**Kick-off: pneumatic manipulator arm for reels**

A firm that rents handling equipment to film converters and packaging plants needs a floor-mounted pneumatic manipulator arm. One operator must take a heavy reel from a pallet to a machine without carrying its weight. Units change site several times a year, are used by people who don't own them, and get knocked. We plan 300 a year.

**The load.** Reels weigh up to 80 kg, are 480 mm across and 305 mm wide, and have a 76 mm core. They lie with the core horizontal on pallets 144 mm high. The machines take them on a shaft through the core, at up to 1,300 mm above the floor. A fitter must be able to reset the tool for other reel diameters with hand tools.

**Reach and travel**
- 3,220 mm from the slewing axis to the axis on which the tool turns, with the arm level.
- 1,140 mm of vertical travel with this tool; the lift itself must cover about 1,540 mm for others.
- At least 260° of swing round the base.

**Handling and safety**
- No more than 80 N of hand force to raise or lower a balanced reel.
- If air fails or the operator stops it, the arm stays up. Parked, it resists 150 N sideways at the tool's axis.
- No fault may drive the tool up or down faster than 1 m/s.
- 800,000 full-load lifts. EN 14238 and ISO 4414 apply.

**Site**
- Dry shop air at 0.6 to 0.9 MPa, from overhead. No electricity, because of solvent inks.
- Indoors, 5 to 40 °C, with dust.
- Lowest beams at 4.2 m. Base no larger than 900 mm square, on four M20 anchors on a 700 mm square.
- No more than 600 kg without the reel.
- The firm's tools bolt to a 140 mm flange with six M10 screws on a 120 mm circle.

**Our means.** We are a mid-sized builder of handling equipment that welds, machines, cuts sheet and paints. Outside suppliers cast, forge, mould, extrude, bend, grind and plate for us.

The designer's answer:

## What 80 kg does at full reach

The reel weighs 80 × 9.81 = 785 N. With the tool below, its centre hangs 495 mm beyond the tool's axis, so the lever to the slewing axis is 3.72 m.

- Slewing axis: 785 × 3.72 = 2.9 kN m, on and off with every lift.
- Elbow: 785 × 2.03 = 1.6 kN m.
- Lift: 785 × 1.34 = 1.05 kN m, if the arm's end stays level.

## Choosing the arm, the balance and the grip

| Choice | Taken | Rejected, and why |
|---|---|---|
| Lifting arm | Two parallel arms, 1,340 long and 240 apart | One arm: at 40° up the elbow axis leans too, and 785 × sin 40° = 505 N drags the forearm sideways |
| Balance | Air cylinder | Counterweight on a 500 mm tail: 80 × 1,340 / 500 = 214 kg for the reel alone, and wrong once the reel is set down |
| Cylinder's place | In front, under the arms | Behind, on a 275 mm tail: a 160 mm barrel would sweep over 300 mm behind the axis |
| Grip | Two prongs under the reel | Expanding mandrel: it fills the core that the machine's shaft needs |

The level head carries a vertical elbow 350 mm out. The forearm reaches 1,530 mm and drops 585 mm, which brings the tool down toward the pallet. Reach is 1,340 + 350 + 1,530 = 3,220 mm.

## One pressure for every height

The cylinder pushes up on a cross pin between two links, which are pinned to both arms 275 mm from the fork. Over the working travel the lever ratio stays between 4.81 and 4.96, so one pressure floats the load within about 30 N.

The reel needs 785 × 4.96 = 3.9 kN, or 0.22 MPa on a 150 mm bore. The empty arm needs an estimated 0.34 MPa. Together that is 0.56 MPa, under the weakest supply. A 125 mm bore would need 0.81 MPa.

The 315 mm stroke gives 1,536 mm of travel. Nuts on a threaded rod stop this tool at 12° down, and the stroke ends at 40° up: 1,340 × (0.208 + 0.643) = 1,140 mm. Other tools need only the nuts moved.

## Keeping it up without air

Nobody drives slew, elbow or tool swivel but the operator. The brakes only have to stop and hold the arm, so springs apply them and air frees them. One caliper design serves slew, lift and elbow: 4,750 N × 0.4 × 2 faces = 3.8 kN.

| Axis | Needed | Available |
|---|---|---|
| Slew | 150 N × 3.22 m = 483 N m | 3.8 kN × 0.150 m = 570 N m |
| Lift, if the reel comes off | 1,050 N m | two calipers × 3.8 kN × 0.170 m = 1,290 N m |
| Elbow | 150 N × 1.53 m = 230 N m | 3.8 kN × 0.100 m = 380 N m |
| Tool swivel | none set | 1,200 N × 0.4 × 0.069 m = 33 N m |

Freeing a caliper takes 5,070 N. One 80 mm piston with its 20 mm stem gives 2.8 kN at 0.6 MPa, so two work in tandem. Steel horns carry the braking force, and the shoulder screws only keep the caliper on its seat.

A blocking valve in the cylinder's port traps its air when control pressure goes. Between relay and cylinder, an excess-flow valve shuts at a flow worth 0.8 m/s at the tool.

## Two vertical joints that carry the bending

The slew joint has two opposed taper roller bearings of 80 mm bore, 178 mm over both. The reel's moment loads them with roughly 2.9 / 0.178 = 16 kN each. The spindle is welded through the 25 mm deck. At its 100 mm neck each reel changes the stress by 2.9 kN m / 98,200 mm³ = 30 MPa, against a fatigue limit of 52 for that weld.

The elbow has the same arrangement at 55 mm bore, over 101 mm. Its spindle has a 25 mm bore for the conduit.

In the arms, the reel's moment about the head becomes a couple: 785 × 2.375 / 0.24 = 7.8 kN of push and pull with the arm level, and 10 kN at 40° up. Each is an 80 mm square tube with a 4 mm wall.

## A fork that leaves the core free

The 22 mm prongs stand 330 mm apart. The reel wedges between them, and each bears 521 N. Four bolts clamp each leg to a 470 mm cross bar, so a fitter can slide the legs to suit another reel. Tips 42 mm across stand 10 mm over the prongs and help to keep the reel on. Two opposed screws trim the fork's tilt.

## Pieces and processes at 300 a year

This volume suits cut, turned and welded steel. Tooling is kept for shapes that sheet and bar can't give.

| Pieces | Material | Process, and what it asks |
|---|---|---|
| Base, column, struts | S235 | Plasma, saw, laser; welded |
| Deck, fork uprights, links | S235 | Plasma or laser; pin holes bored or reamed |
| Arms, forearm, head, hubs, spindles | S355 | Sawn, bent, cut or turned; bearing seats in hubs and bosses finished after welding |
| Slew and elbow discs; lift sector | S355, zinc plated; stainless 304 | Laser |
| Pins, piston rod, swivel shaft, prongs | C45 | Turned; rod, shaft and prongs hard chromed |
| Caliper bodies, pistons, swivel housing | Aluminium 6061-T6 | Milled, turned |
| Cabinet | DC01 | Laser, folded |
| Fork covers | ABS | Vacuum formed; 3° draft |
| Valve box and lid | Aluminium A356 | Sand cast; 1.5° draft, 5 mm wall |
| Prong tips | Acetal | Turned |

Bearings, seals, valves, springs, pads, buffers, hoses, warning plates and screws are bought.

## Air from the roof to the handlebar

Air enters through a swivel on the slewing axis, so the shop's hose doesn't wind up. It passes a filter regulator and a non-return valve into the body tube, which is also a 7.5 litre reservoir. A relay valve feeds the cylinder through a 16 mm hose.

Five 4 mm tubes run in one conduit under the upper arm and down through the elbow. One serves the elbow brake. The other four cross the tool swivel through passages between five seals. They carry supply, run, load and "no weight on the fork".

A memory keeps the load pressure on until two release buttons are pressed and a weight valve in the cabinet reports no weight on the fork. Letting go of the grip buttons therefore doesn't drop the balance.

## Building it, and moving it to the next site

1. Set the stand on its anchors and level it with the nuts under the plate.
2. Build the hub onto the turning body, and bolt it to the column with six M16.
3. Fit the slew and lift brakes, then both arms, then the cylinder and links.
4. Build head and forearm together, and pin the head to the arms.
5. Hang the swivel, tool frame and fork; fit the handlebar and valve box.
6. Mount the cabinet, run the hoses, test for leaks, level the head with the M12 screws, close the covers, and stick the warning plates on the forearm.

The M16 flange is also where the machine parts for transport. An M8 screw through a caliper's cap frees its brake without air.

## Check against the brief

| Target | Verdict |
|---|---|
| 80 kg at 0.6 MPa | To be tested: 0.56 MPa, if the estimated empty pressure holds |
| 3,220 mm reach | Met with the arm level; 2,906 at the top of the travel, 3,191 at the bottom |
| 1,140 and about 1,540 mm travel | Met: 1,140 and 1,536 |
| Pallet at 144 mm, shaft at 1,300 mm | Met: the reel's underside comes down to 89 on a rigid arm, about 50 with sag; its core rises to 1,469, less some 40 of sag |
| 260° swing | Met: 294° between the stops |
| 80 N hand force | About 30 N of imbalance + 33 N of seal friction = 63 N; to be tested |
| Stays up; 150 N parked | Side push met: 177 N at the slew, 248 N at the elbow; holding without air to be tested, and missed if the cylinder's own air is lost |
| 1 m/s in a fault | Missed if the cylinder's own air is lost; not shown if the reel comes off: the cylinder's air then drives the empty arm, worth 80 × 0.34 / 0.22 = 124 kg, up at 785 / 124 = 6 m/s², so the delay from feelers to lift brakes must be worked out and kept under some 0.16 s; otherwise valve set for 0.8 m/s, to be tested |
| 800,000 lifts | Slew weld met by the stress above; other joints to be tested, once the swivel shaft's 36 mm stub is worked out: 785 × 495 / 4,580 mm³ = 85 MPa at a shoulder drawn without a radius |
| EN 14238, ISO 4414 | To be tested |
| 0.6 to 0.9 MPa, no electricity | No electricity met: air logic throughout, safety valve at 0.9 MPa. Not shown at 0.6 MPa: a caliper's pistons give 5.5 kN, but DIN 2093 lets its springs run 15% high, to 5.8 kN, so stacks must be picked below 5.5 kN. The buyer must also say whether the solvents make an explosion zone; static on the ABS covers isn't assessed |
| 5 to 40 °C, dust | To be tested; the tool swivel's lower bearing has no seal of its own, and dust would reach it through the 1.5 mm gap round the shaft, so a V-ring on the shaft closes that gap from below |
| Reel diameters | Met: the legs slide along the bar, to 385 mm apart |
| 4.2 m beams | Met: 3,701 with the arm up |
| Base and anchors | Met: 800 mm square, 700 mm pattern |
| Tool flange | Met: 140 mm, six M10 on 120 |
| 600 kg | Estimated at 455 kg; to be weighed |
| Knocks, frequent moves | Parts at the M16 flange; knocks to be tested, once the buyer says how hard a blow to allow for |

Weak spots, of which I accept only the last two:

- The lift brakes hold the payload's moment, not the whole arm's. If the cylinder itself lost its air, about 9.9 kN × 0.27 m = 2.7 kN m would drag through them. Before release the piston rod needs a spring-set catcher that grips with more than those 9.9 kN, both when control air goes and, with that air still on, when a fall nears 1 m/s. Whether one fits must still be checked: the shut cylinder leaves 69 mm of rod bare.
- After a stop at full speed the loaded arm coasts an estimated 0.3 m. That can pin someone, and stronger brakes don't cure it: at 0.2 g, the most I allow for a reel loose on its prongs, a stop from 0.8 m/s still takes 0.8² / (2 × 1.96) = 0.16 m. So a plate on each side of the forearm warns people off, and the manual rules that nobody but the operator stands within the arm's swing. This stays open: whether every site can keep that rule or needs a fence is a question for the buyer, not yet answered.
- The rotation stops are safety limits and not for routine use.
- The tool swivel's brake slips at 33 N m, so a push on the reel's end can still turn it.

The model still lacks the rod catcher.

design.py (build123d, millimetres) builds the pieces and their assembly, and ends with product, the parts list, where each made piece names the folder of its shop programs. Its other words: bodies: what moves as one, the first standing still; joins: how the copies of a body hold; joints: a tree, each at 0 in the pose drawn; stops: copies that meet at the end of a range; loops: pins that close a linkage; springs: their two ends; cables: drawn only; order: each copy with the way it comes from, and how far; show: about six seconds of the product at work; stands: false if it is held, hung or bolted down; mounted: what a wall, door or bench holds; prop: only held or worked on; carries: the load of its use; yearly: how many are made in a year; spec: the ratings, loads, sizes and flows of such a product; drives: what moves each axis; tools: tool points with their payload; harnesses: wires and cables with their ends, holds and runs, cut to length. Part 1 of 5:

FILE: design.py
"""Column-mounted pneumatic balancing manipulator with a two-prong reel fork: 80 kg, 3220 from the column to the tool's swivel.

The cylinder can lift the arms through 1540; its travel nuts are set to 1140, which stops this tool's reel 50 above the floor with the arm sagging under it."""

from collections import defaultdict, namedtuple
from math import acos, asin, atan2, cos, degrees, hypot, pi, radians, sin, sqrt, tan

from build123d import *


slew_angle, lift_angle, elbow_angle, swivel_angle = 12, 6.5, -72, 21
lift_low, lift_high = -12, 40  # from level: where the travel nuts are set, and where the stroke ends
payload_kg = 80
mains_bar, working_bar, supply_bar = 6, 7, 9  # the least that lifts the payload, the filter regulator's setting, the most that may be fed

# Fits: each play is taken off the shaft or added to the bore
pin_play, spigot_play, weld_play = 0.04, 0.1, 0.4
seat_grip, journal_grip = 0.015, 0.02  # interference of a bearing or bush in its seat (M7), and of an inner ring (m5)
cup_grip, plug_grip, buffer_grip = 0.065, 0.08, 0.4  # of a taper bearing's cup (P7), of pushed-in plugs and knobs, and of soft buffers
chrome_t = 0.015  # running faces are ground smaller by their hard chrome

# Threads: ISO 261 coarse pitches, and ISO 228 pipe threads by their major diameters
G18, G14, G38 = 9.73, 13.16, 16.66
pitches = {4: 0.7, 5: 0.8, 6: 1, 8: 1.25, 10: 1.5, 12: 1.75, 16: 2, 20: 2.5, G18: 0.907, G14: 1.337, G38: 1.337}
tap_drills = {4: 3.3, 5: 4.2, 6: 5, 8: 6.8, 10: 8.5, 12: 10.2, 16: 14, 20: 17.5, G18: 8.8, G14: 11.8, G38: 15}
across_flats = {5: 8, 6: 10, 8: 13, 10: 16, 12: 18, 16: 24, 20: 30}
head_heights = {6: 4, 8: 5.3, 10: 6.4, 12: 7.5, 16: 10}
nut_heights = {5: 4.7, 6: 5.2, 8: 6.8, 10: 8.4, 12: 10.8, 20: 18}
neck_d, neck_hole = 22, 22.5  # IEC 60947-5-1 panel cut-out

# Base and column
base_w, base_t, base_top, anchor_pitch, anchor_h = 800, 30, 80, 700, 135
column_d, column_wall = 170, 8
base_hole_d = 150  # lightens the plate and vents the column
strut_t, strut_h, strut_toe, strut_heel, strut_knee, strut_top = 10, 280, 290, 168, 142, 125
flange_d, flange_z, column_flange_t, hub_flange_t, flange_pcd, flange_bolts = 290, 1335, 23, 20, 240, 6
column_recess, hub_spigot_d, hub_spigot_h = 3, 140, 6
column_l = flange_z - column_flange_t + column_recess - base_top

# Slew joint
hub_d, hub_h, hub_foot_d, hub_screw_pcd = 160, 192, 178, 143
hub_bevel = 10  # weld groove round the hub, in the underside of its flange
slew_bearing, slew_seal, slew_nut = (80, 125, 29), (100, 125, 12), (80, 105, 15)  # 32016 X, lip seal, KM16
slew_span = hub_h - slew_seal[2] - 2  # over both bearings
shoulder_r, cone_corner = 1.2, 1.5  # at the shoulders of the slew and elbow spindles, and the ISO 355 corner of the cones that sit there
slew_thread_l, slew_washer = 21, (112, 1.75, 10, 76.5)  # MB16: outside, thickness, inner tab's width, bore over that tab
disc_t, slew_disc_d, slew_stop_r, stop_holes = 8, 330, 130, 12
stop_d, stop_h, slew_stop_angles = 30, 24, (270, 300)
stop_core_d, stop_foot = 18, (32, 3)  # the steel inside a stop's pale sleeve

# Air caliper: origin at the pads' centre in the disc's middle plane, x away from the disc's axis, z toward the cylinder
pad_d, pad_t, pad_inset, pad_gap = 28, 8, 15, 0.6
pad_stroke = 2 * pad_gap
pad_screw, pad_setting = (12, 12), 1.5  # a screw in the jaw's back sets the fixed pad so far each way
caliper_w, waist_w, jaw_w, caliper_back, throat, throat_x = 90, 60, 50, 44, 14, 24
jaw_bottom, jaw_top, waist_top, caliper_top = -26, 10, 50, 62
caliper_screw_z, caliper_screw_pitch, caliper_tie_pitch = 31, (42, 14), 72
guide_d, guide_l, guide_thread = 10, 80, (8, 13)  # ISO 7379: two shoulder screws keep the body on its seat, in slots along z
end_play, horn_play, slot_play, caliper_float = 0.3, 0.2, 0.6, 2  # of the body: under the screws' heads, between the horns, across its slots, along them
caliper_front = caliper_back - guide_l
seat_size, horn_l, horn_lead = (35, 100), 50, 1  # the steel seat, whose two horns take the braking force and the stops' blow off the screws
return_spring = (8, 19)  # the elastomer plug, 20 free, that pushes the body back
brake_bore, brake_barrel_d, brake_cap_t, brake_port_z, stem_d = 80, 88, 6, 6, 20
brake_dowel, brake_dowel_r = (6, 12), 24  # clocks the barrel on the body
brake_floor_t, tandem_floor_t, brake_spigot_h, brake_piston_t = 12, 10, 2, 11  # two pistons work in tandem
brake_room, brake_headroom, tandem_stud = 4, 1, (10, 10)  # under each piston, over the first, and the thread that joins them
brake_seal, stem_seal = (70, brake_bore, 5), (stem_d, 26, 4)
brake_spring, brake_springs, brake_spring_l = (36, 71, 2), 4, 11  # DIN 2093 C71 in series: 18.4 free, 5070 N released, 4750 N on the pads
brake_stem_z, fixed_pad_z = disc_t / 2 + pad_gap + pad_t, -disc_t / 2 - pad_gap - pad_t
brake_piston_z = caliper_top + brake_floor_t + brake_room
brake_barrel_h = brake_floor_t + brake_room + brake_piston_t + brake_headroom + brake_spigot_h
tandem_barrel_h = tandem_floor_t - brake_spigot_h + brake_room + brake_piston_t + brake_spring_l
tandem_stem_l = brake_headroom + tandem_floor_t + brake_room

# Turning body and fork
deck_z, deck_t, deck_r, deck_nose, deck_w, deck_tail_w = 1570, 25, 82, 260, 100, 84
deck_bore, spindle_land, spindle_end_d = 96, 2, 64  # the spindle's coned end leaves a 35 degree weld groove through the deck
tail_block_t = 20
deck_tail = slew_disc_d / 2 - pad_inset + caliper_front - tail_block_t
body_d, body_wall, fork_z, fork_floor_w, fork_floor_t = 140, 8, 2255, 158, 25
body_l = fork_z - deck_z - deck_t
reservoir_port_z, drain_z = 2215, 1645
tank_floor_z, tank_floor_t = drain_z - 7, 8  # the reservoir's own floor, level with the bottom of the drain
pivot_z, arm_spacing = 2790, 240
fork_gap, upright_t, upright_w, upright_r = 190, 15, 140, 62
fork_h = pivot_z - fork_z
lever_t, lever_r, lever_tail_w, lever_l, level_drop = 15, 30, 36, 350, 330  # levelling bar
level_block, level_gap = (30, 25, 16), 6
cover_w, cover_r, cover_depth, cover_wall, cover_face, cover_skirt, cover_draft = 156, 70, 53, 3, 150, 7, 3
cover_vent = (5, 14)  # diameter, and height over the fork's foot
cover_post_d, cover_post_places = 20, ((48, 60), (-48, 420))  # bonded into the cover, screwed from inside the fork
cover_post_l = cover_face - cover_wall - fork_gap / 2 - upright_t
mast_d, mast_x, mast_foot_x, mast_foot_z, mast_top_z, mast_bend = 16, 128, 20, 2683, 3083, 25
mast_y = -(fork_gap - mast_d) / 2
mast_boss_d, mast_boss_h = 28, 46

# Parallelogram
arm_l, arm_w, arm_wall, arm_corner = 1340, 80, 4, 8
boss_d, fork_boss_l, head_boss_l, link_boss_d, link_boss_l, spacer_l = 90, 184, 144, 55, 114, 3
main_bearing, link_bearing = (30, 72, 19), (20, 42, 16)  # 6306-2RS, 3004-2RS
arm_start = round(sqrt((boss_d / 2) ** 2 - (arm_w / 2 - arm_wall) ** 2)) + 0.5
link_x, link_drop, link_t, link_r, link_waist = 275, 150, 10, 40, 50
link_gap = link_boss_l + 2 * spacer_l
main_washer, link_washer = (40, 8), (35, 6)
main_sleeve, link_sleeve = (31, 40, 65), (21, 25, 35)  # between the inner rings: bore, ends, and the body by which the boss centres it for its pin
spacer_d, spacer_grip, spacer_proud = 36, 0.05, 1  # pressed through the plates from outside until they meet the bearings, whatever the welded gap
pin_short = 1  # of an arm's pin against the stack that its screws clamp
sector_r, sector_angles, sector_y = 185, (-153, -36), 53
lift_caliper_xs, pedestal_t, pedestal_foot = (-46, 46), 30, 140  # two calipers stand side by side between the uprights
lift_pad_drop = round(sqrt((sector_r - pad_inset) ** 2 - lift_caliper_xs[1] ** 2))
pedestal_h = fork_h - arm_spacing - lift_pad_drop - caliper_back - fork_floor_t

# Lift cylinder: origin at the foot pin, z along the rod
foot_x, foot_z, foot_lug_w, foot_cheek_t, foot_gap = 220, 1640, 40, 12, 41
bore_d, barrel_d, rod_d, stroke, shut_l = 150, 160, 30, 315, 622
end_plate_w, end_plate_t, end_plate_z, tie_pitch = 160, 12, 42, 124
cap_t, cap_spigot, piston_t = 28, 12, 24
piston_lip, stroke_buffer = (138, bore_d, 8), (80, 50)  # the piston's seal, and the buffer that it carries up to the top cap
barrel_z = end_plate_z + end_plate_t + cap_t
barrel_l = stroke + piston_t + stroke_buffer[1] + 2 * cap_spigot
top_plate_z = barrel_z + barrel_l + cap_t
tie_end, tie_thread = 13, 25
tie_l = top_plate_z + end_plate_t - end_plate_z + 2 * tie_end
cross_d, cross_flats, cross_flat_w, cross_play = 45, 36, 42, 1
trunnion_d, lug_seat_d = 30, 25
lug_w, lug_t, lug_drop, travel_y, travel_rod_l = 40, 45, 40, 100, 460
ear_w, ear_r = 90, 22  # root and tip of the top plate's ear, on which the travel buffers land
travel_buffer, buffer_washer = (32, 20), (13, 37, 3)
spare_travel = 15  # the nuts under the top plate are set so far past the stroke's end; they are run up under a low roof
rod_tip_l = cross_flats + 28
rod_l = shut_l - cross_flats / 2 - barrel_z - cap_spigot - piston_t
port_angle = -78
bush_d, link_bush_d = 24, 34

# Head and elbow: origin at the upper head pin
head_t, head_r, head_nose, head_chin, head_brow = 10, 50, 452, -118, 32
head_gap = head_boss_l + 2 * spacer_l
head_throat = ((210, head_chin), (75, -182))
elbow_x, elbow_d, elbow_h, elbow_z, elbow_screw_pcd = 350, 115, 112, -174, 103
elbow_bearing, elbow_seal, elbow_nut = (55, 90, 23), (70, 90, 7), (55, 75, 11)  # 32011 X, lip seal, KM11
elbow_seat, elbow_span, elbow_thread_l, elbow_bore = 8, 101, 16, 25
elbow_washer = (81, 1.5, 8, 52.5)  # MB11
web_t, web_back, web_front, web_heights = 12, 130, 95, (head_chin, -78)
hood_t, hood_bend, hood_l = 2, 30, 340
elbow_disc_d, elbow_stop_r, elbow_screws = 230, 80, 8

# Forearm: origin on the elbow axis, in the middle of the square tube
forearm_z, forearm_heel, forearm_box, forearm_end_t = -257, 39, 817, 10
forearm_d, forearm_wall, forearm_knee, forearm_reach, forearm_drop, forearm_bend = 76.1, 5, 1170, 1530, 585, 250
forearm_box_wall = 5
root_face = 1  # what the bevel of a butt weld leaves of a tube's wall
heel_block_l = elbow_disc_d / 2 - pad_inset + caliper_front - forearm_heel - forearm_end_t
warning_size, warning_t, warning_x = (300, 60), 1, 420  # a plate on each flat side of the square tube

# Tool swivel: origin under the forearm's flange
tool_flange_d, tool_flange_t, tool_pcd, tool_bolts = 140, 12, 120, 6
swivel_d, swivel_h, swivel_flange_t, swivel_screw_pcd = 100, 137, 20, 90
swivel_spigot_d, swivel_spigot_h = 92, 3
swivel_bearing, top_bearing, swivel_nut, swivel_seat = (50, 80, 16), (45, 75, 16), (45, 65, 10), 20  # 7010, 7009, KM9
swivel_washer, seal_ramp = (69, 1.25, 6, 42.5), 6  # MB9, and the cone that leads the seals onto their land
passage_angles, passage_pitch, first_seal_z = (-90, -30, 30, 90), 16, -46
core_d, core_l, channel_w, channel_depth = 22, 160, 4, 3.5  # the shaft's core, which has a channel for each passage
seal_heights = [first_seal_z - k * passage_pitch for k in range(len(passage_angles) + 1)]
port_heights = [z - passage_pitch / 2 for z in seal_heights[:-1]]
shaft_top, collar_d, collar_h, outlet_z = -5, 60, 37, -159
stub_d, stub_l, cross_screw_z = 36, 55, -205
tool_disc_d, tool_disc_t = 170, 5
dust_seal_h, dust_seal_gap = 7, 3  # a V-ring's height as fitted under the tool disc, and the disc's bore over the collar
socket_d, socket_h, socket_bevel, spot_depth, post_cap_w = 55, 68, 6, 2, 64
socket_z = -swivel_h - collar_h - socket_h
tool_brake_x, tool_brake_w, tool_brake_h, tool_brake_z, tool_brake_pitch, tool_pad_gap = -69, 77, 48, -212, 60, 1.2
tool_brake_bore = 63
shelf_t, tool_pad_d = 10, 20

# Tool frame
post_w, post_wall, post_corner, knee_z, crank_angle = 50, 4, 6, -923, 45
crank_l, tilt_x, trim_x, bar_x = 335, 300, 160, 400  # along the crank
cheek_t, cheek_gap, cheek_half, bridge_w, trim_t, plate_t = 6, 56, 32, 30, 10, 8
cross_bar_l, prong_y, leg_w, leg_wall, leg_offset, prong_drop = 470, 165, 40, 4, 12, 324
clamp_size, clamp_pitch = (80, 84), (60, 62)
prong_boss_d, prong_boss_l, prong_d, prong_seat_d, prong_l, tip_d, tip_l, tip_thread_l = 50, 62, 22, 20, 450, 42, 42, 23
leg_start = round(sqrt((prong_boss_d / 2) ** 2 - (leg_w / 2 - leg_wall) ** 2)) + 1
leg_l = prong_drop - post_w / 2 - plate_t
feeler_z, feeler_size, feeler_pitch, guard_size, guard_t = 85, (36, 50, 20), 30, (66, 82, 36), 2
reel_d, reel_w, reel_core, reel_gap = 480, 305, 76, 8

# Valve box and handlebar
box_z, box_size, box_depth, lid_depth, box_wall, box_corner, box_draft = -366, (200, 230), 100, 53, 5, 22, 1.5
box_bead, box_blanks = (2, 6), ((82, 32), (-32, 73))  # along each rim: how proud and how wide; y and z of two blanking screws in the near side
strap_heights, strap_pitch, strap_t = (26, -80), 58, 8
lid_controls = {"regulator": (0, 65, 180), "stop": (0, -35, 180), "gauge": (-55, 15, 0), "selector": (55, -35, 90), "indicator": (55, 15, 0)}  # x, y, turn
latch_screws_x, latch_pin, latch_catch = (-22, 20, 52), (36, 0, 6), -15  # from the seam, toward the box
lid_hinge_size, lid_hinge_pitch, lid_hinge_pin, lid_swing = (44, 60), (28, 40), (0, 0, 5), 90  # on the far side
handle_x, handle_z, handle_w, handle_h, handle_d, handle_wall, handle_bend = -222, -560, 400, 657, 25, 3, 60
bracket_size, bracket_pitch, stay_w, stay_wall = (84, 106), (60, 84), 35, 3
stay_start, stay_l = 2, -handle_x - post_w / 2 - plate_t
carrier_x, carrier_w, carrier_t, carrier_pitch, carrier_first, carrier_holes = 62, 20, 5, 30, -77, 18
holder_size, holder_t, button_inset = (50, 55, 48), 3, 29
button_rows = (0, 2, 14, 16)  # first carrier hole of grip, release, grip, release
lever_row = 4

# Cabinet: origin in the middle of its back, z toward the door
cabinet_x, cabinet_z, cabinet_size, cabinet_depth, cabinet_t = -15, 1932, (400, 475), 143, 1.5
door_depth, door_gap, hinge_pitch, lock_x = 16, 1, 312, 142
rail_size, rail_x, cabinet_screw_pitch = (240, 30, 15), -15, (200, 380)
panel_size, panel_t, panel_gap, valve_foot = (360, 430), 5, 8, 20
# Hose entries as x, z and hole size
roof_entries = {"conduit": (-165, 50, 25), "supply": (115, 50, 20), "reservoir": (172, 50, 20), "lift brake": (-110, 30, 16)}
floor_entries = {"cylinder": (-45, 50, 25), "condensate": (150, 90, 12), "slew brake": (-90, 30, 12)}
side_entry = (-55, 25, 12)  # y, z and hole size of the blocking valve's pilot
# Valves on the panel: place, size of the body, and its two screws
panel_units = {
    "filter": ((15, 122), (70, 60, 70), (27, 22)),
    "manifold": ((35, -85), (160, 30, 50), (30, 8)),
    "relay": ((10, -165), (60, 60, 70), (23, 23)),
    "cut-off": ((-45, -165), (50, 40, 60), (19, 14)),
    "regulator": ((-150, -150), (50, 50, 50), (19, 19)),
    "shuttle": ((-150, -65), (44, 24, 20), (17, 7)),
    "valves": ((-65, 165), (70, 50, 30), (30, 20)),
    "weight": ((-120, 55), (44, 24, 20), (17, 7)),
    "counter": ((135, -185), (56, 30, 30), (23, 9)),
}

# Air lines
hose_d, lift_hose_d, tube_d, conduit_d, collet_h, port_pitch = 12, 16, 4, 16.6, 3, 10
bridge_size, bridge_window, bridge_t = (22, 6), (10, 3), 5  # welded under the hoses, for their ties
arm_ties, forearm_ties, slope_tie, bend_tie_angle = (520, 820, 1145), (170, 560, 950), 225, 13
panel_ties, cross_ties = ((-158, 40), (-56, 30), (-88, 20), (-28, 30)), ((10, -117), (70, -52))
post_ties, crank_ties, leg_tie = (-700, -880), (75, 250), 200

UP, DOWN, EAST, WEST, NORTH, SOUTH = (0, 0, 1), (0, 0, -1), (1, 0, 0), (-1, 0, 0), (0, 1, 0), (0, -1, 0)
STANDING = (Align.CENTER, Align.CENTER, Align.MIN)
HANGING = (Align.CENTER, Align.CENTER, Align.MAX)


# ---------------------------------------------------------------- Features

Drilling = namedtuple("Drilling", "at way d depth kind blind sink")


def holes(points, d, depth, kind="plain", way=DOWN, blind=False, sink=0):
    """Holes of one size. kind: plain, tap, ream, bore or flat (flat-bottomed); sink: a countersink's diameter."""
    return [Drilling(tuple(at), tuple(way), d, depth, kind, blind, sink) for at in points]


def radial(r, angle, z, d, depth, kind="plain", blind=True):
    """One hole from a round face toward the z axis."""
    return holes([polar(r, angle, z)], d, depth, kind, polar(-1, angle, 0), blind)


def end_taps(length, d, depth):
    return holes([(0, 0, length)], d, depth, "tap", blind=True) + holes([(0, 0, 0)], d, depth, "tap", UP, blind=True)


def spacer_bores(points, t):
    """Bores for the pivots' spacers through a plate, each with a lead-in on both faces."""
    return [hole for z, way in ((t, DOWN), (0, UP)) for hole in holes([(*at, z) for at in points], spacer_d, t, "bore", way, sink=spacer_d + 1.4)]


def polar(r, angle, z=0):
    return r * cos(radians(angle)), r * sin(radians(angle)), z


def circle(pcd, count, z=0, start=0):
    return [polar(pcd / 2, start + 360 * k / count, z) for k in range(count)]


def corners(dx, dy, z=0, x=0):
    return [(x + i * dx / 2, j * dy / 2, z) for i in (-1, 1) for j in (-1, 1)]


def drill_size(hole):
    """Diameter of a hole's drill, and the depth of its full diameter."""
    if hole.kind == "tap":
        return tap_drills[hole.d], hole.depth + 3 * pitches[hole.d] * hole.blind
    if hole.kind == "ream" and hole.blind:
        return hole.d - 0.5, hole.depth + 2
    return hole.d, hole.depth


def drill(table):
    """Cuts a table of holes out of the part in work."""
    for hole in table:
        d, depth = drill_size(hole)
        with Locations(Plane(hole.at, z_dir=hole.way)):
            Cylinder(hole.d / 2, hole.depth, align=STANDING, mode=Mode.SUBTRACT)
            if hole.sink:
                Cone(hole.sink / 2, 0, hole.sink / 2, align=STANDING, mode=Mode.SUBTRACT)
            if hole.blind and hole.kind != "flat":
                Cylinder(d / 2, depth, align=STANDING, mode=Mode.SUBTRACT)
                with Locations((0, 0, depth)):
                    Cone(d / 2, 0, 0.3 * d, align=STANDING, mode=Mode.SUBTRACT)


def stepped(steps, edge):
    """Corners (r, z) of steps (d, length) or cones (d, d, length) from z = 0, with both ends chamfered."""
    points, z = [], 0
    for *ds, length in steps:
        points += [p for p in ((ds[0] / 2, z), (ds[-1] / 2, z + length)) if p not in points]
        z += length
    if edge and len(steps[0]) == 2 and steps[0][0]:
        points[:1] = [(points[0][0] - edge, 0), (points[0][0], abs(edge))]
    if edge and len(steps[-1]) == 2 and steps[-1][0]:
        points[-1:] = [(points[-1][0], z - abs(edge)), (points[-1][0] - edge, z)]
    return points


def turned(outside, inside=None, edge=0.5, z=0):
    """Revolves stepped outside and inside diameters about z."""
    inside = inside or [(0, sum(step[-1] for step in outside))]
    with BuildSketch(Plane.XZ) as half:
        Polygon(*[(r, z + h) for r, h in stepped(outside, edge) + stepped(inside, -edge)[::-1]], align=None)
    revolve(half.sketch, Axis.Z)


def seat_of(bearing, grip=seat_grip):
    return bearing[1] - grip, bearing[2]


def journals(bearing, length):
    """Steps of a shaft from its shoulder: the first ring is pressed on, the second slides as the nut sets it."""
    d, _, width = bearing
    return [(d + journal_grip, width), (d - journal_grip, length - width)]


def round_shoulder(p, z):
    """Rounds the corner between a spindle's journal and its shoulder at that height."""
    fillet(p.edges().filter_by(GeomType.CIRCLE).filter_by_position(Axis.Z, z - 0.1, z + 0.1).sort_by(SortBy.RADIUS)[0], shoulder_r)


def keyway_of(thread_size, washer):
    """Slot for a tab washer, on the -x side of a thread: the thread's radius, depth, width, open end, centre of the round end."""
    (d, _, start, end), (_, _, tab_w, over_tab) = thread_size, washer
    return d / 2, d - over_tab + 0.5, tab_w + 1, start, end


def keyway(r, depth, width, start, end):
    with BuildSketch(Plane.YZ.offset(depth - r)) as slot:
        SlotCenterPoint((0, start), (0, end), width)
    extrude(slot.sketch, -2 * depth, mode=Mode.SUBTRACT)


def square_tube(w, wall, corner, start, end):
    """Square hollow section along x."""
    with BuildSketch(Plane.YZ.offset(start)) as section:
        RectangleRounded(w, w, corner)
        RectangleRounded(w - 2 * wall, w - 2 * wall, corner - wall, mode=Mode.SUBTRACT)
    extrude(section.sketch, end - start)


def cope(x, d):
    """Saddle or hole along z for a round boss."""
    with Locations((x, 0, 0)):
        Cylinder((d + pin_play) / 2, 2 * arm_w, mode=Mode.SUBTRACT)


def groove_of(seal):
    """Floor diameters, inside and outside, and width of a lip seal's groove."""
    return (seal[0], seal[2] + 0.5), (seal[1], seal[2] + 0.5)


def plate(size, t, corner=3):
    with BuildSketch() as outline:
        RectangleRounded(*size, corner)
    extrude(outline.sketch, t)


def flange(plane, reach, height, width, t, r):
    """A square bend and its leg, on a sheet that lies on z = 0; the leg's outer face is at reach along the plane's x."""
    with BuildSketch(plane) as section:
        with Locations((reach - r - t, r + t)):
            Circle(r + t)
            Circle(r, mode=Mode.SUBTRACT)
            Rectangle(r + t, r + t, align=(Align.MIN, Align.MAX), mode=Mode.INTERSECT)
        with Locations((reach - t, r + t)):
            Rectangle(t, height - r - t, align=Align.MIN)
    extrude(section.sketch, width / 2, both=True)


def tray(size, depth, t):
    """Sheet with four edges folded up at a radius of one thickness; the legs meet corner to corner."""
    Box(size[0] - 4 * t, size[1] - 4 * t, t, align=STANDING)
    for k in range(4):
        reach, width = size[k % 2] / 2, size[1 - k % 2]
        flange(Plane.XZ.rotated((0, 0, 90 * k)), reach, depth, width - 4 * t, t, t)
        with Locations(Rot(0, 0, 90 * k) * Pos(reach - t / 2, 0, 3 * t)):
            Box(t, width - 2 * t - weld_play, depth - 3 * t, align=STANDING)


def arch(width, r, height, foot=0):
    """Outline that narrows from its foot to a round top about (0, height)."""
    lean = degrees(acos(r / hypot(width / 2, height + foot)) - atan2(height + foot, width / 2))
    x, y, _ = polar(r, lean)
    with BuildSketch() as outline:
        with BuildLine():
            Polyline((-x, height + y), (-width / 2, -foot), (width / 2, -foot), (x, height + y))
            ThreePointArc((x, height + y), (0, height + r), (-x, height + y))
        make_face()
    return outline.sketch


def crowned(outline, depth, draft, r):
    """Drafted solid on an outline, its far edges rounded."""
    with BuildPart() as solid:
        extrude(outline, depth, taper=draft)
        fillet(solid.edges().group_by(Axis.Z)[-1], r)
    return solid.part


# ---------------------------------------------------------------- Base and column

base_plate_holes = holes(corners(anchor_pitch, anchor_pitch, base_t), 22, base_t)
column_flange_holes = holes(circle(flange_pcd, flange_bolts, column_flange_t), 17.5, column_flange_t)


def make_base_plate():
    with BuildPart() as p:
        plate((base_w, base_w), base_t, 5)
        Hole(base_hole_d / 2)
        drill(base_plate_holes)
    return p.part


def make_column():
    with BuildPart() as p:
        Cylinder(column_d / 2, column_l, align=STANDING)
        Hole(column_d / 2 - column_wall)
    return p.part


def make_strut():
    with BuildPart() as p:
        with BuildSketch():
            Polygon((strut_heel, 0), (strut_toe, 0), (strut_top, strut_h), (column_d / 2, strut_h), (column_d / 2, strut_knee), align=None)
        extrude(amount=strut_t)
    return p.part


def make_column_flange():
    with BuildPart() as p:
        turned([(flange_d, column_flange_t)], [(column_d + weld_play, column_recess), (hub_spigot_d, column_flange_t - column_recess)], 1)
        drill(column_flange_holes)
    return p.part


# ---------------------------------------------------------------- Slew joint

hub_flange_holes = holes(circle(flange_pcd, flange_bolts, hub_flange_t), 16, hub_flange_t, "tap")
slew_hub_holes = holes(circle(hub_screw_pcd, 6, hub_h), 8, 15, "tap", blind=True)
slew_disc_holes = holes(circle(hub_screw_pcd, 6, disc_t), 8.5, disc_t, sink=17.9)
slew_journals = journals(slew_bearing, slew_span - 6)
slew_spindle_threads = [(slew_nut[0], 2, -slew_thread_l, 1)]
slew_keyway = keyway_of(*slew_spindle_threads, slew_washer)


def make_hub_flange():
    with BuildPart() as p:
        turned([(flange_d, hub_flange_t)], [(hub_d + 2 * hub_bevel, hub_d, hub_bevel), (hub_d, hub_flange_t - hub_bevel)], 1)
        drill(hub_flange_holes)
    return p.part


def make_slew_hub():
    seat, width = seat_of(slew_bearing, cup_grip)
    with BuildPart() as p:
        turned([(hub_spigot_d - spigot_play, hub_spigot_h + 1), (hub_d - weld_play, hub_flange_t - 1), (hub_foot_d, 2),
                (hub_foot_d, hub_d + 6, 6), (hub_d + 6, hub_d, 10), (hub_d, hub_h - hub_flange_t - 18)],
               [(seat, hub_spigot_h + width), (seat - 8, slew_span - 2 * width), (seat, hub_h - slew_span + width)], 1, -hub_spigot_h)
        drill(slew_hub_holes)
    return p.part


def make_slew_spindle():
    d = slew_bearing[0]
    with BuildPart() as p:
        turned([(d, slew_thread_l + 1), (d - 3, 5), *slew_journals[::-1], (slew_seal[0], deck_z - flange_z - slew_span),
                (deck_bore - weld_play, spindle_land), (deck_bore - weld_play, spindle_end_d, deck_t - spindle_land)], edge=1.5, z=-slew_thread_l)
        round_shoulder(p, slew_span)
        keyway(*slew_keyway)
    return p.part


def brake_disc(d, bore, t, screws, stop_r=0):
    with BuildPart() as p:
        with BuildSketch():
            Circle(d / 2)
            Circle(bore / 2, mode=Mode.SUBTRACT)
            if stop_r:
                with PolarLocations(stop_r, stop_holes):
                    Circle(5.25, mode=Mode.SUBTRACT)
        extrude(amount=t)
        drill(screws)
    return p.part


def make_slew_disc():
    return brake_disc(slew_disc_d, slew_seal[0] + 8, disc_t, slew_disc_holes, slew_stop_r)


rotation_stop_holes = holes([(0, 0, stop_h)], 10.5, stop_h)


def make_rotation_stop():
    with BuildPart() as p:
        turned([stop_foot, (stop_core_d, stop_h - stop_foot[1])])
        drill(rotation_stop_holes)
    return p.part


# ---------------------------------------------------------------- Air caliper, the same on slew, lift and elbow

caliper_screws = [(s * caliper_screw_pitch[0] / 2, caliper_screw_z + s * caliper_screw_pitch[1] / 2) for s in (-1, 1)]  # y and z: set aslant, they keep the body from cocking
caliper_slots = [(y, z - (caliper_float + slot_play) / 2) for y, z in caliper_screws]
return_at = (0, caliper_screws[1][0], caliper_screws[1][1] - guide_d / 2 - return_spring[1])
caliper_body_holes = (holes([(0, 0, caliper_top)], pad_d, caliper_top - fixed_pad_z + pad_setting, "flat", blind=True)
                      + holes([(*return_at[:2], caliper_top)], return_spring[0] + 0.5, caliper_top - return_at[2], "flat", blind=True)
                      + holes([(0, 0, jaw_bottom)], pad_screw[0], fixed_pad_z - pad_setting - jaw_bottom, "tap", UP)
                      + holes(corners(caliper_tie_pitch, caliper_tie_pitch, caliper_top), 6, caliper_top - waist_top, "tap")
                      + holes([(-brake_dowel_r, 0, caliper_top)], brake_dowel[0] + 0.1, brake_dowel[1] / 2, blind=True))
brake_barrel_holes = (holes([(brake_bore / 2 - 6, 0, brake_floor_t)], 4, brake_floor_t - brake_port_z + 1, blind=True)
                      + radial(brake_barrel_d / 2, 0, brake_port_z, 5, 7, "tap")
                      + radial(brake_barrel_d / 2, 180, brake_barrel_h - brake_spigot_h - brake_headroom, 2, 6, blind=False)  # vents the room over the first piston
                      + holes([polar(brake_dowel_r, angle) for angle in (90, 180)], brake_dowel[0] + 0.1, brake_dowel[1] / 2 + 0.2, way=UP, blind=True))
brake_stem_l = brake_piston_z - brake_stem_z
brake_piston_holes = (radial(stem_d / 2, 0, brake_stem_l - brake_room / 2, 3, stem_d / 2, blind=False)
                      + holes([(0, 0, brake_stem_l + brake_piston_t)], tandem_stud[0], brake_piston_t, "tap", blind=True))
tandem_piston_holes = (radial(stem_d / 2, 0, tandem_stem_l - brake_room / 2, 3, stem_d, blind=False)
                       + holes([(0, 0, -tandem_stud[1])], 4, tandem_stud[1] + tandem_stem_l, way=UP, blind=True)
                       + holes([(0, 0, tandem_stem_l + brake_piston_t + brake_spring_l)], 8, 12, "tap", blind=True))
tandem_piston_threads = [(tandem_stud[0], pitches[tandem_stud[0]], -tandem_stud[1], -2.5)]
piston_crown = [(brake_bore - 0.2, 3), groove_of(brake_seal)[0], (brake_bore - 0.2, brake_piston_t - 3.5 - brake_seal[2])]
horn_face = [(waist_w / 2, 0), (waist_w / 2, horn_l - horn_lead), (waist_w / 2 + 2 * horn_lead, horn_l + horn_lead)]
horn_gap = horn_face + [(-x, y) for x, y in horn_face[::-1]]


def make_caliper_body():
    """The four faces of its waist are milled: it floats between the seat's horns, and under the heads of its screws."""
    length, from_back = guide_l - end_play, (Align.MAX, Align.CENTER, Align.MIN)
    with BuildPart() as p:
        with Locations((0, 0, waist_top)):
            Box(caliper_w, caliper_w, caliper_top - waist_top, align=STANDING)
        with Locations((caliper_back, 0, jaw_top)):
            Box(length, waist_w - horn_play, waist_top - jaw_top, align=from_back)
        with Locations((caliper_back, 0, jaw_bottom)):
            Box(length, jaw_w, jaw_top - jaw_bottom, align=from_back)
        with BuildSketch(Plane.XZ):
            SlotCenterPoint((caliper_front, 0), (throat_x - throat / 2, 0), throat)
        extrude(amount=caliper_w, both=True, mode=Mode.SUBTRACT)
        with BuildSketch(Plane.YZ):
            with Locations(*caliper_slots):
                SlotCenterToCenter(caliper_float, guide_d + slot_play, 90)
        extrude(amount=caliper_w, both=True, mode=Mode.SUBTRACT)
        drill(caliper_body_holes)
    return p.part


def brake_cup(spigot_d, floor_t, height, table):
    """Air between its floor and the piston lifts the pad against the springs. Its spigot lies under z = 0."""
    land, groove = stem_d + 0.2, groove_of(stem_seal)[1]
    with BuildPart() as p:
        turned([(spigot_d - spigot_play, brake_spigot_h), (brake_barrel_d, height)],
               [(land, floor_t - groove[1] - 3), groove, (land, 3), (brake_bore, brake_spigot_h + height - floor_t)], 0.8, -brake_spigot_h)
        drill(table)
    return p.part


def make_brake_barrel():
    return brake_cup(pad_d, brake_spigot_h + brake_floor_t, brake_barrel_h, brake_barrel_holes)


def make_tandem_barrel():
    return brake_cup(brake_bore, tandem_floor_t, tandem_barrel_h, [])


def make_brake_piston():
    with BuildPart() as p:
        turned([(stem_d - 0.2, brake_stem_l), *piston_crown])
        drill(brake_piston_holes)
    return p.part


def make_tandem_piston():
    """Its hollow stem brings the air up from under the first piston. Its spigot guides the springs, and meets the cap when the brake is off."""
    (d, length), relief = tandem_stud, -tandem_piston_threads[0][3]
    with BuildPart() as p:
        turned([(d, length - relief), (d - 2.2, relief), (stem_d - 0.2, tandem_stem_l), *piston_crown, (brake_spring[0] - 0.4, brake_spring_l)], edge=1, z=-length)
        drill(tandem_piston_holes)
    return p.part


def make_brake_cap():
    with BuildPart() as p:
        plate((caliper_w, caliper_w), brake_cap_t, 5)
        with GridLocations(caliper_tie_pitch, caliper_tie_pitch, 2, 2):
            Hole(3.3)
        Hole(4.5)  # vents the springs' room; an M8 screw through it draws the pistons back, to fit the brake or free it without air
    return p.part


def caliper_seat_holes(height):
    """For a caliper's shoulder screws, through the wall between the horns."""
    return holes([(z - caliper_screw_z, -y, height) for y, z in caliper_screws], guide_thread[0], height, "tap")


def caliper_seat(height):
    with BuildPart() as p:
        Box(*seat_size, height + horn_l, align=STANDING)
        with BuildSketch(Plane.YZ):
            with Locations((0, height)):
                Polygon(*horn_gap, align=None)
        extrude(amount=seat_size[0], both=True, mode=Mode.SUBTRACT)
        drill(caliper_seat_holes(height))
    return p.part


def make_tail_block():
    return caliper_seat(tail_block_t)


def make_heel_block():
    return caliper_seat(heel_block_l)


brake_pedestal_holes = holes([(x + y, pedestal_h, z - caliper_screw_z + pedestal_t / 2) for x in lift_caliper_xs for y, z in caliper_screws],
                             guide_thread[0], guide_thread[1] + 3, "tap", SOUTH, blind=True)


def pedestal_blank():
    half = lift_caliper_xs[1] + seat_size[1] / 2
    side = [(pedestal_foot / 2, 0), (half, pedestal_h - 15), (half, pedestal_h + 5), (half - 8, pedestal_h + horn_l)]
    with BuildPart() as p:
        with BuildSketch():
            Polygon(*side, *[(-x, y) for x, y in side[::-1]], align=None)
        extrude(amount=pedestal_t)
    return p.part


def make_brake_pedestal():
    blank = pedestal_blank()
    with BuildPart() as p:
        add(blank)
        with BuildSketch():
            with Locations(*[(x, pedestal_h) for x in lift_caliper_xs]):
                Polygon(*horn_gap, align=None)
        extrude(amount=pedestal_t, mode=Mode.SUBTRACT)
        drill(brake_pedestal_holes)
    return p.part


def make_brake_sector():
    left, right = [polar(sector_r, angle)[:2] for angle in sector_angles]
    ring_r = boss_d / 2 + 15
    with BuildPart() as p:
        with BuildSketch() as outline:
            with BuildLine():
                ThreePointArc(left, (0, -sector_r), right)
                Line(right, polar(ring_r, 30)[:2])
                ThreePointArc(polar(ring_r, 30)[:2], (0, ring_r), polar(ring_r, 150)[:2])
                Line(polar(ring_r, 150)[:2], left)
            make_face()
            fillet(outline.vertices().sort_by(Axis.Y)[:2], 6)
            Circle((boss_d + weld_play) / 2, mode=Mode.SUBTRACT)
        extrude(amount=disc_t)
    return p.part


# ---------------------------------------------------------------- Turning body and fork

slew_disc_z = flange_z + hub_h + disc_t / 2
deck_holes = holes([(0, 0, deck_t)], deck_bore, deck_t, "bore")
body_tube_holes = (radial(body_d / 2, -90, reservoir_port_z - deck_z - deck_t, G38, body_wall + 2, "tap", False)
                   + radial(body_d / 2, -90, drain_z - deck_z - deck_t, G14, body_wall + 2, "tap", False)
                   + radial(body_d / 2, 90, 18, 4, body_wall + 2, blind=False))  # vents the dry room under the tank floor, and tells of a leak
# A key reaches the lift calipers' pad screws through the uprights, and a release screw their caps
upright_key_holes = holes([(x, fork_h - arm_spacing - lift_pad_drop, upright_t) for x in lift_caliper_xs], 14, upright_t)
upright_holes = spacer_bores([(0, fork_h)], upright_t) + holes([(x, y, upright_t) for x, y in cover_post_places], 6, upright_t)
fork_cover_holes = holes([(0, cover_vent[1], cover_depth)], cover_vent[0], cover_wall)
levelling_bar_holes = holes([(0, 0, lever_t), (0, -arm_spacing, lever_t)], main_bearing[0], lever_t, "bore")
levelling_block_holes = holes([(0, 0, level_block[2])], 12, level_block[2], "tap")
cover_post_holes = holes([(0, 0, cover_post_l)], 5, 13, "tap", blind=True)
mast_boss_holes = holes([(0, 0, mast_boss_h)], G38, mast_boss_h, "tap")
foot_lug_holes = holes([(0, foot_z - deck_z - deck_t, foot_lug_w / 2)], bush_d - seat_grip, foot_lug_w, "ream", sink=bush_d + 1)
cabinet_rail_holes = holes([(s * cabinet_screw_pitch[0] / 2, 0, rail_size[2]) for s in (-1, 1)], 8, rail_size[2], "tap")


def make_deck():
    """Its nose widens toward the body, as the cylinder's moment grows."""
    nose = arch(deck_w, deck_r, 0, deck_nose)
    with BuildPart() as p:
        with BuildSketch() as outline:
            add(nose, rotation=90)
            fillet(outline.vertices().group_by(Axis.X)[-1], 5)
            Rectangle(deck_tail, deck_tail_w, align=(Align.MAX, Align.CENTER))
        extrude(amount=deck_t)
        drill(deck_holes)
    return p.part


def make_body_tube():
    """Between the tank floor and the fork's floor it is the air reservoir, of 7.5 litres; primer is swilled through its ports after welding."""
    with BuildPart() as p:
        Cylinder(body_d / 2, body_l, align=STANDING)
        Hole(body_d / 2 - body_wall)
        drill(body_tube_holes)
    return p.part


def make_tank_floor():
    with BuildPart() as p:
        Cylinder((body_d - weld_play) / 2 - body_wall, tank_floor_t, align=STANDING)
    return p.part


def make_fork_floor():
    with BuildPart() as p:
        Box(fork_floor_w, fork_gap, fork_floor_t, align=STANDING)
    return p.part


def make_upright():
    with BuildPart() as p:
        extrude(arch(upright_w, upright_r, fork_h), upright_t)
        with Locations((0, fork_h - arm_spacing)):
            Hole(23)  # the lower pin shifts in it as the head is levelled
        drill(upright_holes + upright_key_holes)
    return p.part


def make_levelling_bar():
    """Swings about the upper pin and carries the lower one."""
    waist, tail = -arm_spacing - lever_r, lever_tail_w / 2
    side = [(lever_r, 0), (lever_r, waist), (tail, waist - 30), (tail, -lever_l)]
    with BuildPart() as p:
        with BuildSketch():
            with BuildLine():
                Polyline(*[(-x, y) for x, y in side], *side[::-1])
                ThreePointArc((lever_r, 0), (0, lever_r), (-lever_r, 0))
            make_face()
        extrude(amount=lever_t)
        drill(levelling_bar_holes)
    return p.part


def make_levelling_block():
    with BuildPart() as p:
        Box(*level_block, align=STANDING)
        drill(levelling_block_holes)
    return p.part


def make_cover_post():
    with BuildPart() as p:
        turned([(cover_post_d, cover_post_l)])
        drill(cover_post_holes)
    return p.part


def cover_form(inset):
    """The fork cover's outer body, or with its wall as inset the room inside."""
    outline = arch(cover_w - 2 * inset, cover_r - inset, fork_h, cover_skirt - inset)
    with BuildSketch() as rounded:
        add(outline)
        fillet(rounded.vertices().group_by(Axis.Y)[0], 12 - inset)
    return crowned(rounded.sketch, cover_depth - inset, cover_draft, 7 - inset)


def make_fork_cover():
    skin, room = cover_form(0), cover_form(cover_wall)
    with BuildPart() as p:
        add(skin)
        add(room, mode=Mode.SUBTRACT)
        drill(fork_cover_holes)
    return p.part


mast_corners = [(mast_foot_x, mast_y, 0), (mast_x, mast_y, 0), (mast_x, mast_y, mast_top_z - mast_foot_z),
                polar(mast_boss_d / 2, degrees(atan2(mast_y, mast_x)), mast_top_z - mast_foot_z)]


def bent(points, r, d, wall=0):
    """Rod or tube bent through corner points, at one centre-line radius."""
    with BuildPart() as p:
        with BuildLine() as path:
            FilletPolyline(*points, radius=r)
        with BuildSketch(Plane(points[0], z_dir=Vector(points[1]) - Vector(points[0]))):
            Circle(d / 2)
            if wall:
                Circle(d / 2 - wall, mode=Mode.SUBTRACT)
        sweep(path=path.wire())
    return p.part


def make_mast():
    return bent(mast_corners, mast_bend, mast_d)


def make_mast_boss():
    with BuildPart() as p:
        turned([(mast_boss_d, mast_boss_h)], edge=0.3)
        drill(mast_boss_holes)
    return p.part


def make_foot_lug():
    with BuildPart() as p:
        Box(60, foot_z - deck_z - deck_t + 28, foot_lug_w, align=(Align.CENTER, Align.MIN, Align.CENTER))
        drill(foot_lug_holes)
    return p.part


def make_cabinet_rail():
    with BuildPart() as p:
        Box(*rail_size, align=STANDING)
        drill(cabinet_rail_holes)
    return p.part


# ---------------------------------------------------------------- Parallelogram

long_spacer_l, main_spacer_l = [spacer_l + t + spacer_proud for t in (upright_t, head_t)]
fork_pin_l = fork_boss_l + 2 * (long_spacer_l + lever_t) - pin_short
head_pin_l = head_boss_l + 2 * main_spacer_l - pin_short
link_pin_l = link_gap + 2 * link_t - pin_short
foot_pin_l = foot_gap + 2 * foot_cheek_t
main_tap, link_tap = (10, 22), (8, 18)  # thread and depth in the pins' ends
link_holes = (holes([(0, 0, link_t), (0, -arm_spacing, link_t)], link_bearing[0], link_t, "ream", sink=link_bearing[0] + 1)
              + holes([(0, -arm_spacing - link_drop, link_t)], link_bush_d - seat_grip, link_t, "bore", sink=link_bush_d + 1))
main_washer_holes = holes([(0, 0, main_washer[1])], 10.5, main_washer[1], sink=22.4)
link_washer_holes = holes([(0, 0, link_washer[1])], 8.5, link_washer[1], sink=17.9)


def make_arm_tube():
    with BuildPart() as p:
        square_tube(arm_w, arm_wall, arm_corner, arm_start, arm_l - arm_start)
        cope(0, boss_d)
        cope(link_x, link_boss_d)
        cope(arm_l, boss_d)
    return p.part


def bearing_boss(d, length, bearing):
    seat, width = seat_of(bearing)
    with BuildPart() as p:
        turned([(d, length)], [(seat, width), (seat - 6, length - 2 * width), (seat, width)], 1, -length / 2)
    return p.part


def make_fork_boss():
    return bearing_boss(boss_d, fork_boss_l, main_bearing)


def make_head_boss():
    return bearing_boss(boss_d, head_boss_l, main_bearing)


def make_link_boss():
    return bearing_boss(link_boss_d, link_boss_l, link_bearing)


def pivot_pin(d, length, tap):
    with BuildPart() as p:
        turned([(d - pin_play, length)], edge=1)
        drill(end_taps(length, *tap))
    return p.part


def make_fork_pin():
    return pivot_pin(main_bearing[0], fork_pin_l, main_tap)


def make_head_pin():
    return pivot_pin(main_bearing[0], head_pin_l, main_tap)


def make_link_pin():
    return pivot_pin(link_bearing[0], link_pin_l, link_tap)


def make_foot_pin():
    return pivot_pin(link_bearing[0], foot_pin_l, link_tap)


def ring(bore, d, length, edge=0.3):
    with BuildPart() as p:
        turned([(d, length)], [(bore, length)], edge)
    return p.part


def spacer_bush(length):
    """Its bore closes to the pin's size as it is pressed in."""
    return ring(main_bearing[0] + spacer_grip, spacer_d + spacer_grip, length, 0.5)


def make_main_spacer():
    return spacer_bush(main_spacer_l)


def make_long_spacer():
    return spacer_bush(long_spacer_l)


def make_link_spacer():
    return ring(link_bearing[0] + 0.2, 26, spacer_l)


def pivot_sleeve(bore, end_d, d, length):
    """It keeps the pin's screws from loading the balls."""
    with BuildPart() as p:
        turned([(end_d, 2), (d, length - 4), (end_d, 2)], [(bore, length)])
    return p.part


def make_fork_sleeve():
    return pivot_sleeve(*main_sleeve, fork_boss_l - 2 * main_bearing[2])


def make_head_sleeve():
    return pivot_sleeve(*main_sleeve, head_boss_l - 2 * main_bearing[2])


def make_link_sleeve():
    return pivot_sleeve(*link_sleeve, link_boss_l - 2 * link_bearing[2])


def make_main_washer():
    with BuildPart() as p:
        turned([main_washer], edge=1)
        drill(main_washer_holes)
    return p.part


def make_link_washer():
    with BuildPart() as p:
        turned([link_washer], edge=1)
        drill(link_washer_holes)
    return p.part


def make_link():
    foot = -arm_spacing - link_drop
    with BuildPart() as p:
        with BuildSketch():
            with BuildLine():
                ThreePointArc((link_r, 0), (0, link_r), (-link_r, 0))
                Polyline((-link_r, 0), (-link_waist, -arm_spacing), (-link_r, foot))
                ThreePointArc((-link_r, foot), (0, foot - link_r), (link_r, foot))
                Polyline((link_r, foot), (link_waist, -arm_spacing), (link_r, 0))
            make_face()
        extrude(amount=link_t)
        drill(link_holes)
    return p.part


# ---------------------------------------------------------------- Lift cylinder

cap_steps = [(barrel_d, cap_t), (bore_d - spigot_play, 4), (bore_d - 4.8, 4), (bore_d - spigot_play, cap_spigot - 8)]
cap_holes = holes([(barrel_d / 2 - 24, 0, cap_t + cap_spigot)], 10, cap_spigot + cap_t / 2, blind=True) + radial(barrel_d / 2, 0, cap_t / 2, G38, 21, "tap")
rod_wiper, rod_bush = (rod_d, 40, 5), (rod_d, 36, 30)
bare_rod_d = rod_d - pin_play - 2 * chrome_t
piston_holes = holes([(0, 0, piston_t)], 20, piston_t, "tap")
piston_rod_threads = [(20, 2.5, 1 - piston_t, -4), (20, 2.5, rod_l + rod_tip_l, rod_l + rod_tip_l - 34)]
tie_rod_threads = [(10, 1.5, 0, tie_thread), (10, 1.5, tie_l, tie_l - tie_thread)]
foot_cheek_holes = holes([(0, 0, foot_cheek_t)], link_bearing[0], foot_cheek_t, "ream", sink=link_bearing[0] + 1)
cross_l = link_gap + 2 * link_t + cross_play
lug_seat_l, lug_thread_l = lug_t - 0.5, 16
cross_spindle_holes = end_taps(cross_l + lug_seat_l, *link_tap) + holes([(0, cross_flats / 2, cross_l / 2)], 20.5, cross_flats, way=SOUTH)
travel_lug_holes = (holes([(0, 0, 0)], lug_seat_d, lug_t, "ream", UP, sink=lug_seat_d + 0.6)
                    + holes([(0, lug_drop, travel_y - cross_l / 2)], 12, lug_thread_l + 1, "tap", SOUTH, blind=True))


def make_foot_plate():
    with BuildPart() as p:
        plate((end_plate_w, end_plate_w), end_plate_t, 12)
        with GridLocations(tie_pitch, tie_pitch, 2, 2):
            Hole(5.5)
    return p.part


def make_foot_cheek():
    with BuildPart() as p:
        with BuildSketch() as outline:
            with Locations((0, end_plate_z)):
                Rectangle(76, end_plate_z + 34, align=(Align.CENTER, Align.MAX))
            fillet(outline.vertices().group_by(Axis.Y)[0], 10)
        extrude(amount=foot_cheek_t)
        drill(foot_cheek_holes)
    return p.part


def make_top_plate():
    ear = arch(ear_w, ear_r, travel_y, -end_plate_w / 2)
    with BuildPart() as p:
        with BuildSketch():
            RectangleRounded(end_plate_w, end_plate_w, 12)
            add(ear)
            Circle(rod_d / 2 + 1, mode=Mode.SUBTRACT)
            with GridLocations(tie_pitch, tie_pitch, 2, 2):
                Circle(5.5, mode=Mode.SUBTRACT)
            with Locations((0, travel_y)):
                Circle(7, mode=Mode.SUBTRACT)
        extrude(amount=end_plate_t)
    return p.part


def make_bottom_cap():
    with BuildPart() as p:
        turned(cap_steps, edge=1)
        drill(cap_holes)
    return p.part


def make_top_cap():
    with BuildPart() as p:
        turned(cap_steps, [rod_wiper[1:], seat_of(rod_bush), (rod_d + 1, cap_t + cap_spigot - rod_wiper[2] - rod_bush[2])], 1)
        drill(cap_holes)
    return p.part


def make_barrel():
    with BuildPart() as p:
        turned([(barrel_d, barrel_l)], [(bore_d, barrel_l)], 1)
    return p.part


def make_piston():
    crown, groove = bore_d - 0.6, groove_of(piston_lip)[0]
    with BuildPart() as p:
        turned([(crown, 3), groove, (crown, 12 - groove[1]), (bore_d - 4.1, 6), (crown, piston_t - 21)])  # grooves for seal and guide band
        drill(piston_holes)
    return p.part


def make_piston_rod():
    with BuildPart() as p:
        turned([(20, piston_t - 5), (16.4, 4), (bare_rod_d, rod_l), (20, rod_tip_l)], edge=1.5, z=1 - piston_t)
    return p.part

def make_tie_rod():
    with BuildPart() as p:
        turned([(10, tie_l)], edge=1)
    return p.part


def make_cross_spindle():
    """Its far end runs on through the link and carries the travel lug, so that the links take the stop's moment and the piston rod doesn't."""
    trunnion = (trunnion_d - pin_play, link_t + cross_play)
    with BuildPart() as p:
        turned([trunnion, (cross_d, cross_l - 2 * trunnion[1]), trunnion, (lug_seat_d - pin_play, lug_seat_l)], edge=1)
        with Locations(*[(0, s * (cross_flats + cross_d) / 2, cross_l / 2) for s in (-1, 1)]):
            Box(cross_d, cross_d, cross_flat_w, mode=Mode.SUBTRACT)
        drill(cross_spindle_holes)
    return p.part


def make_travel_lug():
    with BuildPart() as p:
        with Locations((0, lug_drop)):
            Box(lug_w, lug_drop + lug_w / 2, lug_t, align=(Align.CENTER, Align.MAX, Align.MIN))
        drill(travel_lug_holes)
    return p.part


# ---------------------------------------------------------------- Head and elbow

hood_screw_ys = (-45, 45)
head_plate_holes = spacer_bores([(0, 0), (0, -arm_spacing)], head_t)
head_web_holes = holes([(web_front, y, web_t / 2) for y in hood_screw_ys], 5, 10, "tap", WEST, blind=True)
elbow_housing_holes = holes(circle(elbow_screw_pcd, elbow_screws, 0, 15), 6, 12, "tap", UP, blind=True)
elbow_disc_holes = holes(circle(elbow_screw_pcd, elbow_screws, disc_t, -15), 6.6, disc_t, sink=13.4)
elbow_neck_l = elbow_z + elbow_seat - forearm_z - arm_w / 2
elbow_shoulder = arm_w / 2 + elbow_neck_l
elbow_top = elbow_shoulder + elbow_span + elbow_thread_l
elbow_journals = journals(elbow_bearing, elbow_span - 6)
elbow_spindle_threads = [(elbow_nut[0], 2, elbow_top, elbow_top - elbow_thread_l - 1)]
elbow_keyway = keyway_of(*elbow_spindle_threads, elbow_washer)
hood_h = head_brow - 3 - head_chin
hood_screws = [(z - head_chin + web_t / 2, y) for z in web_heights for y in hood_screw_ys]


def make_head_plate():
    lobe = polar(head_r, -20)
    with BuildPart() as p:
        with BuildSketch() as outline:
            with BuildLine():
                RadiusArc((0, head_r), (-head_r, 0), -head_r)
                Line((-head_r, 0), (-head_r, -arm_spacing))
                ThreePointArc((-head_r, -arm_spacing), (0, -arm_spacing - head_r), (lobe[0], lobe[1] - arm_spacing))
                Polyline((lobe[0], lobe[1] - arm_spacing), *head_throat[::-1], (head_nose, head_chin), (head_nose, head_brow), (0, head_r))
            make_face()
            fillet(outline.vertices().group_by(Axis.X)[-1].sort_by(Axis.Y)[-1], 40)
        extrude(amount=head_t)
        drill(head_plate_holes)
    return p.part


def make_head_web():
    with BuildPart() as p:
        with Locations(((web_front - web_back) / 2, 0)):
            Box(web_front + web_back, head_gap, web_t, align=STANDING)
        Hole((elbow_d + weld_play) / 2)
        drill(head_web_holes)
    return p.part


def make_web_closer():
    # closes the webs to a box, which keeps the head from twisting under the folded forearm
    with BuildPart() as p:
        Box(web_heights[1] - web_heights[0] - web_t, head_gap, web_t, align=(Align.MIN, Align.CENTER, Align.MIN))
    return p.part


def make_head_hood():
    with BuildPart() as p:
        Box(hood_h - hood_bend - hood_t, head_gap - 2, hood_t, align=(Align.MIN, Align.CENTER, Align.MIN))
        with Locations(*hood_screws):
            Hole(2.75)
        flange(Plane.XZ, hood_h, hood_l, head_gap - 2, hood_t, hood_bend)
    return p.part


def make_elbow_housing():
    seat, width = seat_of(elbow_bearing, cup_grip)
    with BuildPart() as p:
        turned([(elbow_d, elbow_h)], [(seat, elbow_seat + width), (seat - 6, elbow_span - 2 * width), (seat, elbow_h - elbow_seat - elbow_span + width)], 1)
        drill(elbow_housing_holes)
    return p.part
